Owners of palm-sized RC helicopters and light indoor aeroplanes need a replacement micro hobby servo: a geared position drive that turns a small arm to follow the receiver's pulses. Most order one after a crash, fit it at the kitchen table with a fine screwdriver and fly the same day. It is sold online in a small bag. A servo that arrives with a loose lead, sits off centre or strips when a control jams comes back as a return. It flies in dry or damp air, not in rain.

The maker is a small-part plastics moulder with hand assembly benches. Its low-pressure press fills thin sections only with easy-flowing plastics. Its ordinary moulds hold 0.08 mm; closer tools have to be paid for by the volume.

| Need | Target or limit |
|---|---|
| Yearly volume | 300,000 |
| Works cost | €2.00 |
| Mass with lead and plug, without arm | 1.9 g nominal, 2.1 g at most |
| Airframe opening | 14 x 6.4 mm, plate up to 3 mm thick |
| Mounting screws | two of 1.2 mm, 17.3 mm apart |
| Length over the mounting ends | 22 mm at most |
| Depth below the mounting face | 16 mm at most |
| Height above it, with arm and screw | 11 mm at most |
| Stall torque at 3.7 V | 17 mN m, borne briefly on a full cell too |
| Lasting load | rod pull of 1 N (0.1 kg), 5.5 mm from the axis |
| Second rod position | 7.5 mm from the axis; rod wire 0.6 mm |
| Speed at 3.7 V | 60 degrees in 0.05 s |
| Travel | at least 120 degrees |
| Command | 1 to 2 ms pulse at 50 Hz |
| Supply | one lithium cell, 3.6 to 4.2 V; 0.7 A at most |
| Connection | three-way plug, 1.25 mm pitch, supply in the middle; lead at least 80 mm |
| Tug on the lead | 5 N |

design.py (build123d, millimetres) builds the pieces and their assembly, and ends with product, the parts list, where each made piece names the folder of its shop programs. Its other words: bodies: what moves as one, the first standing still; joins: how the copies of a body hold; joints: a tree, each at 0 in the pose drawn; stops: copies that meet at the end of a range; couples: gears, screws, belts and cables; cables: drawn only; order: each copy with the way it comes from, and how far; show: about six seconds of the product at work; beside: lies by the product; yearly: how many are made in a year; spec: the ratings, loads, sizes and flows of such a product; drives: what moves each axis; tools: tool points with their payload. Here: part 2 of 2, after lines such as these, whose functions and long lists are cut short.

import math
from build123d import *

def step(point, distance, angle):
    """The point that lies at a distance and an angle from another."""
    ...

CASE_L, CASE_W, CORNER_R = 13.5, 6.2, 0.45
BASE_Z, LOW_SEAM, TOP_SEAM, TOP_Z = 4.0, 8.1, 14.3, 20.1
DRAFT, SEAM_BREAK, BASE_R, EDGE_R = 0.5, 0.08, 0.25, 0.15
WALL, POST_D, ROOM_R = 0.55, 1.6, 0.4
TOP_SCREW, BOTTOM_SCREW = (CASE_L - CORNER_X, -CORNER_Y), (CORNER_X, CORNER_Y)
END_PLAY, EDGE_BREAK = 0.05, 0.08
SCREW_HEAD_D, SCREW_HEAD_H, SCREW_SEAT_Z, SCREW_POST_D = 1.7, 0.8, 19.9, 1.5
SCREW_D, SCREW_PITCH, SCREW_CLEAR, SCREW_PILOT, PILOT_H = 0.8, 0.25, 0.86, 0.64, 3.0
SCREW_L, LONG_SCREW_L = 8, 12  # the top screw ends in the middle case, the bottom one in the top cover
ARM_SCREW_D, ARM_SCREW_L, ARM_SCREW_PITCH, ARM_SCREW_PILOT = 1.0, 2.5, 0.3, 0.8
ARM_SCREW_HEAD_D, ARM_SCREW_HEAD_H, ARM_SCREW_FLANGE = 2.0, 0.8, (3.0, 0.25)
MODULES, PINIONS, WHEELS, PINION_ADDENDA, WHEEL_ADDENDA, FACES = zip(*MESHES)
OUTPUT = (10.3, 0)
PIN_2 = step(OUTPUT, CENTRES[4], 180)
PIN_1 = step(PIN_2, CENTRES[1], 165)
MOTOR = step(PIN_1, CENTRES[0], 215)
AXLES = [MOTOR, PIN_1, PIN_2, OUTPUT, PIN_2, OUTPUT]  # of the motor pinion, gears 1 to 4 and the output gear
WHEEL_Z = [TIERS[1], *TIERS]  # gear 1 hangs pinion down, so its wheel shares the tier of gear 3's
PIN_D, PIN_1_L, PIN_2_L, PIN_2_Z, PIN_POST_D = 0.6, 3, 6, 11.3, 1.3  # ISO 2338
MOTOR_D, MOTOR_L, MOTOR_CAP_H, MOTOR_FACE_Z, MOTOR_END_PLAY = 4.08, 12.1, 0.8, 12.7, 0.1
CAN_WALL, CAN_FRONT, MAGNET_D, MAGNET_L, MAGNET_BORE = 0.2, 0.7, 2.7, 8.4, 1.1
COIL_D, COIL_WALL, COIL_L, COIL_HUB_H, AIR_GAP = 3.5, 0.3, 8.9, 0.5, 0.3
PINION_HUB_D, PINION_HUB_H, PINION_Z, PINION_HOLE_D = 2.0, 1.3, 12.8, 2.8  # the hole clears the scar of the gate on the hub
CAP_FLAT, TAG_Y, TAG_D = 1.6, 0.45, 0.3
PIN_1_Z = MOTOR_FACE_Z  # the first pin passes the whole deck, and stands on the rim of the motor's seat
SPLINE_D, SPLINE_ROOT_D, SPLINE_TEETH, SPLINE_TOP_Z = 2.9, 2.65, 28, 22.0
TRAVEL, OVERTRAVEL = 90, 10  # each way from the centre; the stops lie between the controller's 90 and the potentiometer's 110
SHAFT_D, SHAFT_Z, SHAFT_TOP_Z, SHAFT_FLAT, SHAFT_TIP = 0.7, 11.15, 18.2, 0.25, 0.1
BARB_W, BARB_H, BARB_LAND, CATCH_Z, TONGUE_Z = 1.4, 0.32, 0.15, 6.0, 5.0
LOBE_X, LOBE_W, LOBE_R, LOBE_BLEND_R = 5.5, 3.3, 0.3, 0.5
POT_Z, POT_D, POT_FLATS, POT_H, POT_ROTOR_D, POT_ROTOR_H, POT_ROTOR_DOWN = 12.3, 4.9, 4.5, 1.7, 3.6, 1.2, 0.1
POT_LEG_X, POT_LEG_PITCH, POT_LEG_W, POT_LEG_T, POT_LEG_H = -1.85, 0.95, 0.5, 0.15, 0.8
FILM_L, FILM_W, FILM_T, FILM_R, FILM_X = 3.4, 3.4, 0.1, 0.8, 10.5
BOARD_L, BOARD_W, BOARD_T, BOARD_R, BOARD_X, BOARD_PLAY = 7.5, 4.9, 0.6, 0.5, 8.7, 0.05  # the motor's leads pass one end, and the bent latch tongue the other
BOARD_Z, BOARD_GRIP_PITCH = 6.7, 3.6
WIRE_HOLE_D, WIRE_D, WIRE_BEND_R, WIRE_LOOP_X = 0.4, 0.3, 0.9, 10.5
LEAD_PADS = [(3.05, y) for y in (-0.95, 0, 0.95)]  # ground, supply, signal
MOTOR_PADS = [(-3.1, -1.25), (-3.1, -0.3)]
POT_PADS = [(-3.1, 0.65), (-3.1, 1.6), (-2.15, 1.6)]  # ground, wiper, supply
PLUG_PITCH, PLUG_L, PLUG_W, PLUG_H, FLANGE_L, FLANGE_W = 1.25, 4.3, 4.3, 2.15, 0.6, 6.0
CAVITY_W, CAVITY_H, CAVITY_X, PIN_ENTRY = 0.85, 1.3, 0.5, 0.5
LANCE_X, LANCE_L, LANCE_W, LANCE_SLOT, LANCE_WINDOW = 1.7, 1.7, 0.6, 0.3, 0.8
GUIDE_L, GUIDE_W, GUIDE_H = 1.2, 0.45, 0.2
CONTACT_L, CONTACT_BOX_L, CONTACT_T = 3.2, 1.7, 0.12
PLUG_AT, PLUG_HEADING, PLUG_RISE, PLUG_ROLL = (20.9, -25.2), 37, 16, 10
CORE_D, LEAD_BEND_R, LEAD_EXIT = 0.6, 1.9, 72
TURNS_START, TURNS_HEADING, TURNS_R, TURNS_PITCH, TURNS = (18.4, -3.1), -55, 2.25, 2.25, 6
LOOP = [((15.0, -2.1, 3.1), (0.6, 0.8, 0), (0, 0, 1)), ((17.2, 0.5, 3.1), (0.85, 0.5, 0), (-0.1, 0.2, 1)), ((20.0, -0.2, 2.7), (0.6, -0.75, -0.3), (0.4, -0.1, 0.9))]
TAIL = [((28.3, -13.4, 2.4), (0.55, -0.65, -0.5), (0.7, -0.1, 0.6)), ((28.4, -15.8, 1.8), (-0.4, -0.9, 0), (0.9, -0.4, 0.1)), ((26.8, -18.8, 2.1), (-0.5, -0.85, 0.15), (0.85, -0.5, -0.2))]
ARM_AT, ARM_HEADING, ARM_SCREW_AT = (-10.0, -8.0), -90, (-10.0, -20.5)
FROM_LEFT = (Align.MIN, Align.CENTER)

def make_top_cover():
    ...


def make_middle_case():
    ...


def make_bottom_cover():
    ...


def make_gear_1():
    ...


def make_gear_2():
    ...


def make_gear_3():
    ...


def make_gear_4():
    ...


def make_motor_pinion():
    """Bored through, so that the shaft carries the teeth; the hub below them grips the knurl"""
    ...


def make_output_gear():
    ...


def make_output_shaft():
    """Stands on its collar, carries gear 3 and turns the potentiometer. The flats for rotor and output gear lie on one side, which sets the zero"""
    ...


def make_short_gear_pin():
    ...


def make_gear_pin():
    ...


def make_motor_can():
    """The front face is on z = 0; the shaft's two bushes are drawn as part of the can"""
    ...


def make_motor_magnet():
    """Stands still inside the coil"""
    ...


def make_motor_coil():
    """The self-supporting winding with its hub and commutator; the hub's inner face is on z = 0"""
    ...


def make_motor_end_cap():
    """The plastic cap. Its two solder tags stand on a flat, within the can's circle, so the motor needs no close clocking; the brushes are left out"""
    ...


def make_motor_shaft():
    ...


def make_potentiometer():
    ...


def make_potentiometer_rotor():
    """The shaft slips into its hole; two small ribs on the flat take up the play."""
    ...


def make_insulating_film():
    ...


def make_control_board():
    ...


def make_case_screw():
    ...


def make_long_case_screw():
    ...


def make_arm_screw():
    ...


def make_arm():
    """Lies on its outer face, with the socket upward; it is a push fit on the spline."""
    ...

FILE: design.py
def make_plug_housing():
    """The mating face is on x = 0, the wires enter at the flange."""
    from_front = (Align.MIN, Align.CENTER, Align.CENTER)
    with BuildPart() as plug:
        with BuildSketch():
            Rectangle(PLUG_L, PLUG_W, align=FROM_LEFT)
            with Locations((PLUG_L, 0)):
                RectangleRounded(FLANGE_L, FLANGE_W, EDGE_R, align=(Align.MAX, Align.CENTER))
        extrude(amount=PLUG_H)
        with Locations((0, 0, PLUG_H)), GridLocations(0, PLUG_W - GUIDE_W, 1, 2):
            Box(GUIDE_L, GUIDE_W, 2 * GUIDE_H, align=from_front)
        with GridLocations(0, PLUG_PITCH, 1, 3):
            with Locations((CAVITY_X, 0, PLUG_H / 2)):
                Box(PLUG_L, CAVITY_W, CAVITY_H, align=from_front, mode=Mode.SUBTRACT)
            with Locations((0, 0, PLUG_H / 2)):
                Box(CAVITY_X, PIN_ENTRY, PIN_ENTRY, align=from_front, mode=Mode.SUBTRACT)
            # a lance over each contact, with a window before its tip
            with Locations((LANCE_X - LANCE_WINDOW, 0, PLUG_H)):
                Box(LANCE_WINDOW, LANCE_W, PLUG_H / 2, align=from_front, mode=Mode.SUBTRACT)
        with Locations((LANCE_X - LANCE_SLOT, 0, PLUG_H)):
            Box(LANCE_SLOT, 3 * PLUG_PITCH + LANCE_SLOT, PLUG_H / 3, align=from_front, mode=Mode.SUBTRACT)
            with GridLocations(0, PLUG_PITCH, 1, 4):
                Box(LANCE_L + LANCE_SLOT, LANCE_SLOT, PLUG_H / 3, align=from_front, mode=Mode.SUBTRACT)
    return plug.part


def make_plug_contact():
    """A folded socket and the crimp barrel behind it, along +X"""
    with BuildPart() as contact:
        with BuildSketch(Plane.YZ):
            Rectangle(CAVITY_W, CAVITY_H)
            Rectangle(CAVITY_W - 2 * CONTACT_T, CAVITY_H - 2 * CONTACT_T, mode=Mode.SUBTRACT)
        extrude(amount=CONTACT_BOX_L)
        with BuildSketch(Plane.YZ.offset(CONTACT_BOX_L - CONTACT_T)):
            Circle((CAVITY_W - CONTACT_T / 2) / 2)
        extrude(amount=CONTACT_L - CONTACT_BOX_L + CONTACT_T)
    return contact.part


# ---- Places
SERVO = Pos(0, 0, CASE_W / 2) * Rot(90, 0, 0)
PLUG = Pos(*PLUG_AT, PLUG_W / 2 * math.sin(math.radians(PLUG_ROLL)) * math.cos(math.radians(PLUG_RISE))) * Rot(0, 0, PLUG_HEADING) * Rot(0, -PLUG_RISE, 0) * Rot(PLUG_ROLL, 0, 0)


def gear_turns():
    """How far the pinion and each gear are turned so that their teeth mesh, with the output centred."""
    turns = [0.0]
    for k in range(4, -1, -1):
        (x0, y0), (x1, y1) = AXLES[k + 1], AXLES[k]
        line = math.degrees(math.atan2(y1 - y0, x1 - x0))
        turns.insert(0, (line + 180 + ((line - turns[0]) * WHEELS[k] + 180) / PINIONS[k]) % 360)
    return turns


def place(point, z, turn=0.0):
    return SERVO * Pos(*point, z) * Rot(0, 0, turn)


def spot(x, y, z):
    """A point of the servo, where it lies on the floor."""
    return [x, -z, y + CASE_W / 2]


def way(x, y, z):
    """A direction of the servo, as it lies on the floor."""
    return [x, -z, y]


def lead_core(k):
    """One core of the lead, from the board to its contact: -1 brown, 0 red, 1 orange."""
    x, y, bend = BOARD_X + LEAD_PADS[k + 1][0], LEAD_PADS[k + 1][1], math.radians(LEAD_EXIT)
    pinch_z = (BASE_Z + WALL + TONGUE_Z) / 2
    points = [
        (spot(x, y, BOARD_Z), way(0, 0, -1)),
        (spot(x, y, pinch_z + LEAD_BEND_R * math.sin(bend)), way(0, 0, -1)),
        (spot(x + LEAD_BEND_R * (1 - math.cos(bend)), k * CORE_D, pinch_z), way(math.sin(bend), 0, -math.cos(bend))),
    ]

    def beside(stations):
        return [(Vector(at) + Vector(across).normalized() * k * CORE_D, heading) for at, heading, across in stations]

    along, up = Vector(*step((0, 0), 1, TURNS_HEADING), 0), Vector(0, 0, 1)
    right, turns = up.cross(along), []
    for n in range(1, 6 * TURNS):
        angle = math.radians(60 * n)
        middle = Vector(*TURNS_START, TURNS_R + CORE_D / 2) + along * TURNS_PITCH * n / 6
        out, onward = right * math.cos(angle) - up * math.sin(angle), -right * math.sin(angle) - up * math.cos(angle)
        turns.append((middle + out * TURNS_R, onward + along * TURNS_PITCH / (2 * math.pi * TURNS_R), along))
    points += beside(LOOP + turns + TAIL)
    points += [((PLUG * Pos(depth, -k * PLUG_PITCH, PLUG_H / 2)).position, -Plane(PLUG).x_dir) for depth in (PLUG_L, CAVITY_X + CONTACT_L)]
    return [["case", list(at), list(heading)] for at, heading in points]


def motor_lead(k):
    """From a tag of the end cap, up the lobe, and through a loop of slack to the board"""
    y, (pad_x, pad_y) = MOTOR[1] + (2 * k - 1) * TAG_Y, MOTOR_PADS[k]
    x, z, low = LOBE_X - WALL - WIRE_D + EDGE_BREAK, MOTOR_FACE_Z - MOTOR_L + MOTOR_CAP_H / 2, BASE_Z + WALL + WIRE_D
    return [
        ["case", spot(MOTOR[0] + CAP_FLAT + TAG_D, y, z), way(1, 0, 1)],
        ["case", spot(x, y, z + MOTOR_CAP_H), way(0, 0, 1)],
        ["case", spot(x, y, low - WIRE_BEND_R / 2), way(0, 0, 1)],
        ["case", spot(x + WIRE_BEND_R, y, low + WIRE_BEND_R / 2), way(1, 0, 0)],
        ["case", spot(BOARD_X - WIRE_BEND_R, y, low), way(1, 0, 0)],
        ["case", spot(BOARD_X, y + WIRE_BEND_R, low + WIRE_D), way(0, 3, 1)],
        ["case", spot(BOARD_X - WIRE_BEND_R, y + 2 * WIRE_BEND_R, low + 2 * WIRE_D), way(-3, 0, 1)],
        ["case", spot(BOARD_X + pad_x, pad_y, BOARD_Z), way(0, 0, 1)],
    ]


def pot_wire(k):
    """From a leg of the potentiometer to the board, folded once, so that the board lifts out for soldering"""
    pad_x, pad_y = POT_PADS[k]
    y, high = (k - 1) * POT_LEG_PITCH, POT_Z - POT_H - WIRE_D
    return [
        ["case", spot(OUTPUT[0] + POT_LEG_X, y, high), way(1, 0, 0)],
        ["case", spot(WIRE_LOOP_X, y, high), way(1, 0, 0)],
        ["case", spot(WIRE_LOOP_X + WIRE_BEND_R, y, high - WIRE_BEND_R), way(0, 0, -1)],
        ["case", spot(WIRE_LOOP_X, y, high - 2 * WIRE_BEND_R), way(-1, 0, 0)],
        ["case", spot(BOARD_X + pad_x + WIRE_BEND_R, (y + 3 * pad_y) / 4, high - 2 * WIRE_BEND_R), way(-3, 1, 0)],
        ["case", spot(BOARD_X + pad_x, pad_y, BOARD_Z + BOARD_T), way(0, 0, -1)],
    ]


if __name__ == "__main__":
    turns = gear_turns()
    plug_contact = make_plug_contact()
    assembly = Compound(children=[
        SERVO * make_middle_case(),  # Middle case-1
        SERVO * make_top_cover(),  # Top cover-1
        SERVO * make_bottom_cover(),  # Bottom cover-1
        place(TOP_SCREW, SCREW_SEAT_Z, 30) * make_case_screw(),  # Case screw-1
        place(BOTTOM_SCREW, BASE_Z) * Rot(180, 0, 0) * make_long_case_screw(),  # Long case screw-1
        place(MOTOR, MOTOR_FACE_Z) * make_motor_can(),  # Motor can-1
        place(MOTOR, MOTOR_FACE_Z - CAN_FRONT) * make_motor_magnet(),  # Motor magnet-1
        place(MOTOR, MOTOR_FACE_Z - CAN_FRONT - MAGNET_L - AIR_GAP) * make_motor_coil(),  # Motor coil-1
        place(MOTOR, MOTOR_FACE_Z - MOTOR_L) * make_motor_end_cap(),  # Motor end cap-1
        place(MOTOR, MOTOR_FACE_Z) * make_motor_shaft(),  # Motor shaft-1
        place(MOTOR, PINION_Z, turns[0]) * make_motor_pinion(),  # Motor pinion-1
        place(PIN_1, PIN_1_Z) * make_short_gear_pin(),  # Short gear pin-1
        place(PIN_2, PIN_2_Z) * make_gear_pin(),  # Gear pin-1
        place(PIN_1, WHEEL_Z[0] + FACES[0], turns[1]) * Rot(180, 0, 0) * make_gear_1(),  # First gear-1
        place(PIN_2, WHEEL_Z[1], turns[2]) * make_gear_2(),  # Second gear-1
        place(OUTPUT, WHEEL_Z[2], turns[3]) * make_gear_3(),  # Third gear-1
        place(PIN_2, WHEEL_Z[3], turns[4]) * make_gear_4(),  # Fourth gear-1
        place(OUTPUT, WHEEL_Z[4]) * make_output_gear(),  # Output gear-1
        place(OUTPUT, SHAFT_Z) * make_output_shaft(),  # Output shaft-1
        place(OUTPUT, POT_Z) * make_potentiometer(),  # Potentiometer-1
        place(OUTPUT, POT_Z) * make_potentiometer_rotor(),  # Potentiometer rotor-1
        place((FILM_X, 0), POT_Z - POT_H - FILM_T) * make_insulating_film(),  # Insulating film-1
        place((BOARD_X, 0), BOARD_Z) * make_control_board(),  # Control board-1
        PLUG * make_plug_housing(),  # Plug housing-1
        *[PLUG * Pos(CAVITY_X, k * PLUG_PITCH, PLUG_H / 2) * plug_contact for k in (-1, 0, 1)],  # Plug contact
        Pos(*ARM_AT, 0) * Rot(0, 0, ARM_HEADING) * make_arm(),  # Servo arm-1
        Pos(*ARM_SCREW_AT, ARM_SCREW_HEAD_H) * Rot(180, 0, 0) * make_arm_screw(),  # Arm screw-1
    ])

MOTOR_UNIT = "coreless motor 4 x 12, knurled shaft 0.6, 3.7 V, 62000 rpm, 0.19 mN m and 0.46 A stalled"
POT_UNIT = "rotary potentiometer 5 mm, 5k linear, 220 degrees, hollow rotor"
PLUG_UNIT = "plug 1.25 mm pitch, 3 ways, with crimp contacts, 1 A"
STALL_TORQUE = 0.017  # N m: 0.19 mN m x 155, less 3% in each greased mesh, 5% in each gear's bearing, 6% each at motor and output, and 6% in bridge and lead
UP, DOWN = way(0, 0, 1), way(0, 0, -1)
TRAIN = [("motor", "Motor pinion-1"), ("first gear", "First gear-1"), ("second gear", "Second gear-1"), ("third gear", "Third gear-1"), ("fourth gear", "Fourth gear-1"), ("output", "Output gear-1")]

product = {
    "name": "Sub-micro servo, 1.9 g",
    "yearly": 300000,
    "pieces": {
        # The case is nylon, the only housing plastic that the shop moulds this thin; damp opens each mesh by 0.02, which the teeth allow for
        "Top cover": {"folder": "top_cover", "material": "PA6", "finish": "#1d1b24 plastic"},
        "Middle case": {"folder": "middle_case", "material": "PA6", "finish": "#1d1b24 plastic"},
        "Bottom cover": {"folder": "bottom_cover", "material": "PA6", "finish": "#1d1b24 plastic"},
        "Motor pinion": {"folder": "motor_pinion", "material": "acetal (POM)", "finish": "white plastic"},
        "First gear": {"folder": "first_gear", "material": "acetal (POM)", "finish": "white plastic"},
        "Second gear": {"folder": "second_gear", "material": "acetal (POM)", "finish": "white plastic"},
        "Third gear": {"folder": "third_gear", "material": "acetal (POM)", "finish": "white plastic"},
        "Fourth gear": {"folder": "fourth_gear", "material": "acetal (POM)", "finish": "white plastic"},
        "Output gear": {"folder": "output_gear", "material": "acetal (POM)", "finish": "white plastic"},
        "Servo arm": {"folder": "servo_arm", "material": "acetal (POM)", "finish": "white plastic"},
        "Output shaft": {"folder": "output_shaft", "material": "stainless steel 304", "finish": "stainless steel"},
        "Insulating film": {"folder": "insulating_film", "material": "PET", "finish": "clear"},
        "Control board": {"folder": "control_board", "material": "FR4", "finish": "green plastic"},
        "Short gear pin": {"bought": "ISO2338 0.6x3"},
        "Gear pin": {"bought": "ISO2338 0.6x6"},
        "Case screw": {"bought": "thread-forming pan head screw 0.8 x 8, cross recess", "material": "steel, nickel plated", "finish": "nickel", "grams": 0.04,
                       "threads": [{"male": True, "d": SCREW_D, "pitch": -SCREW_PITCH, "from": [0, 0, 0], "to": [0, 0, -SCREW_L]}]},
        "Long case screw": {"bought": "thread-forming pan head screw 0.8 x 12, cross recess", "material": "steel, nickel plated", "finish": "nickel", "grams": 0.055,
                            "threads": [{"male": True, "d": SCREW_D, "pitch": -SCREW_PITCH, "from": [0, 0, 0], "to": [0, 0, -LONG_SCREW_L]}]},
        "Arm screw": {"bought": "thread-forming flange head screw 1 x 2.5, cross recess", "material": "steel, nickel plated", "finish": "nickel", "grams": 0.04,
                      "threads": [{"male": True, "d": ARM_SCREW_D, "pitch": -ARM_SCREW_PITCH, "from": [0, 0, 0], "to": [0, 0, -ARM_SCREW_L]}]},
        "Motor can": {"bought": MOTOR_UNIT, "material": "steel, nickel plated", "finish": "nickel", "grams": 0.3},
        "Motor magnet": {"bought": MOTOR_UNIT, "material": "neodymium magnet steel", "finish": "steel", "grams": 0.28},
        "Motor coil": {"bought": MOTOR_UNIT, "material": "copper", "finish": "copper", "grams": 0.12},
        "Motor end cap": {"bought": MOTOR_UNIT, "material": "PA6", "finish": "black plastic", "grams": 0.01},
        "Motor shaft": {"bought": MOTOR_UNIT, "material": "stainless steel", "finish": "steel", "grams": 0.02},
        "Potentiometer": {"bought": POT_UNIT, "material": "PBT", "finish": "#2f9e57 plastic", "grams": 0.05},
        "Potentiometer rotor": {"bought": POT_UNIT, "material": "acetal (POM)", "finish": "black plastic", "grams": 0.02},
        "Plug housing": {"bought": PLUG_UNIT, "material": "PA6", "finish": "white plastic", "grams": 0.03},
        "Plug contact": {"bought": PLUG_UNIT, "material": "phosphor bronze, tinned", "finish": "tin", "grams": 0.01},
    },
    "bodies": {
        "case": ["Middle case-1"],
        "output": ["Output gear-1", "Output shaft-1", "Potentiometer rotor-1"],
        "fourth gear": ["Fourth gear-1"],
        "third gear": ["Third gear-1"],
        "second gear": ["Second gear-1"],
        "first gear": ["First gear-1"],
        "motor": ["Motor shaft-1", "Motor coil-1", "Motor pinion-1"],
    },
    "joins": [
        ["Motor can-1", "Middle case-1", "press"],  # on crush ribs, between the deck and the housing's floor
        ["Motor pinion-1", "Motor shaft-1", "press"],  # on the knurl
        ["Potentiometer-1", "Middle case-1", "press"],  # on crush ribs, against the deck
        ["Control board-1", "Bottom cover-1", "press"],  # on crush ribs
        ["Short gear pin-1", "Middle case-1", "press"],
        ["Gear pin-1", "Middle case-1", "press"],
        ["Output gear-1", "Output shaft-1", "press"],  # the flat turns the potentiometer; the collar takes the press's 30 N to the deck
        ["Bottom cover-1", "Middle case-1", "snap"],
        ["Insulating film-1", "Potentiometer-1", "glue"],  # the film is self-adhesive
    ],
    "joints": [{"name": "output", "type": "hinge", "on": "case", "moves": "output", "at": spot(*OUTPUT, TOP_Z), "axis": UP, "range": [-TRAVEL, TRAVEL]}]
    + [{"name": name, "type": "hinge", "on": "case", "moves": name, "at": spot(*axle, z), "axis": UP} for (name, _), axle, z in zip(TRAIN[:5], AXLES, [MOTOR_FACE_Z] + WHEEL_Z)],
    "stops": [{"joint": "output", "at": end, "between": ["Output gear-1", "Top cover-1"]} for end in (-TRAVEL - OVERTRAVEL, TRAVEL + OVERTRAVEL)],
    "couples": [{"follows": TRAIN[k][0], "drive": TRAIN[k + 1][0], "ratio": -WHEELS[k] / PINIONS[k], "between": [TRAIN[k][1], TRAIN[k + 1][1]]} for k in range(4, -1, -1)],
    # The speed is 0.05 s for 60 degrees; the motor gives 1600 degrees a second at the rated torque.
    "drives": [{"joint": "output", "by": ["Motor can-1", "Motor shaft-1"], "rated": STALL_TORQUE / 3, "peak": STALL_TORQUE, "speed": 1200, "brake": False}],
    # The payload is a rod's pull of 1 N at the arm's inner hole; the arm isn't fitted, so the tool point is put on the spline
    "tools": [{"on": "Output gear-1", "at": spot(*OUTPUT, SPLINE_TOP_Z), "payload_kg": 0.1}],
    # Supply: one rail, 3.6 to 4.2 V from the receiver's protected lithium cell, 0.55 A at stall, through the 1 A plug and the red and brown cores (32 AWG) to J1.
    # Command: a 1 to 2 ms pulse at 50 Hz on the orange core, through R1 to the controller U1, whose firmware is left out; it brakes the motor before driving it back
    # Motor: from the H-bridge U2 (1.8 A) at M1, by the red and blue leads that climb in the housing's lobe.
    # Position: the potentiometer at RV1, by the black, white and red wires (ground, wiper, supply), read by U1.
    # There is no brake and no stop button: the motor holds while pulses come, and the output goes limp without them.
    "cables": [{"d": CORE_D, "finish": colour, "through": lead_core(k)} for k, colour in ((-1, "#7d4030 plastic"), (0, "#ee3a2a plastic"), (1, "#ffa412 plastic"))]
    + [{"d": WIRE_D, "finish": colour, "through": motor_lead(k)} for k, colour in enumerate(("red plastic", "blue plastic"))]
    + [{"d": WIRE_D, "finish": colour, "through": pot_wire(k)} for k, colour in enumerate(("black plastic", "white plastic", "red plastic"))],
    "order": [
        {"put": ["Middle case-1"]},
        {"group": "motor", "steps": [{"put": ["Motor can-1", "Motor magnet-1", "Motor end cap-1", "Motor coil-1", "Motor shaft-1"]}, {"put": ["Motor pinion-1"], "from": UP, "travel": 3}]},
        {"put": ["@motor"], "from": DOWN, "travel": 12},  # the can's notch toward the long screw, within 15 degrees
        {"put": ["Potentiometer-1", "Potentiometer rotor-1"], "from": DOWN, "travel": 10},
        {"put": ["Short gear pin-1", "Gear pin-1"], "from": UP, "travel": 5},
        {"put": ["Output shaft-1"], "from": UP, "travel": 5},  # turned until it drops into the rotor and stands on its collar, then flat toward the cable end
        {"put": ["Insulating film-1"], "from": DOWN, "travel": 8},
        {"group": "plug", "steps": [{"put": ["Plug housing-1", "Plug contact-1", "Plug contact-2", "Plug contact-3"]}]},
        {"put": ["@plug"], "from": [0, 0, 1], "travel": 10},
        # The lead's tinned end goes in through the bottom cover's eye first. It and the five wires are then soldered to the board,
        # and the lead is drawn back as the board is pressed in. Wires have no steps of their own
        {"group": "base", "steps": [{"put": ["Bottom cover-1"]}, {"put": ["Control board-1"], "from": UP, "travel": 4}]},
        {"put": ["@base"], "from": DOWN, "travel": 9},  # the motor's can leads it, then the tongue, then the four feet; the lead is kept taut, and draws the barb into its window
        # Teeth, pins, shaft, collar, pivot and neck get a trace of silicone grease, which has no step
        {"put": ["Second gear-1"], "from": UP, "travel": 7},
        {"put": ["First gear-1"], "from": UP, "travel": 7},
        {"put": ["Third gear-1"], "from": UP, "travel": 7},
        {"put": ["Fourth gear-1"], "from": UP, "travel": 7},
        {"put": ["Output gear-1"], "from": UP, "travel": 5},  # lug toward the cable end
        {"put": ["Top cover-1"], "from": UP, "travel": 9},  # the spline leads it, then the pegs; the first pin and gear 4's pivot enter last
        {"put": ["Case screw-1"], "from": UP, "travel": 10},
        {"put": ["Long case screw-1"], "from": DOWN, "travel": 17},
        {"put": ["Servo arm-1", "Arm screw-1"], "from": [0, 0, 1], "travel": 10},
    ],
    "beside": ["Servo arm-1", "Arm screw-1"],
    "show": [{"move": {"output": 60}, "seconds": 1}, {"move": {"output": -60}, "seconds": 1.5}, {"move": {"output": TRAVEL}, "seconds": 1.5}, {"move": {"output": -TRAVEL}, "seconds": 1.5}, {"move": {"output": 0}, "seconds": 1}],
    "spec": {"grams": 1.9, "volts": 3.7, "loads": [{"joint": "output", "newton_metres": STALL_TORQUE}]},
}
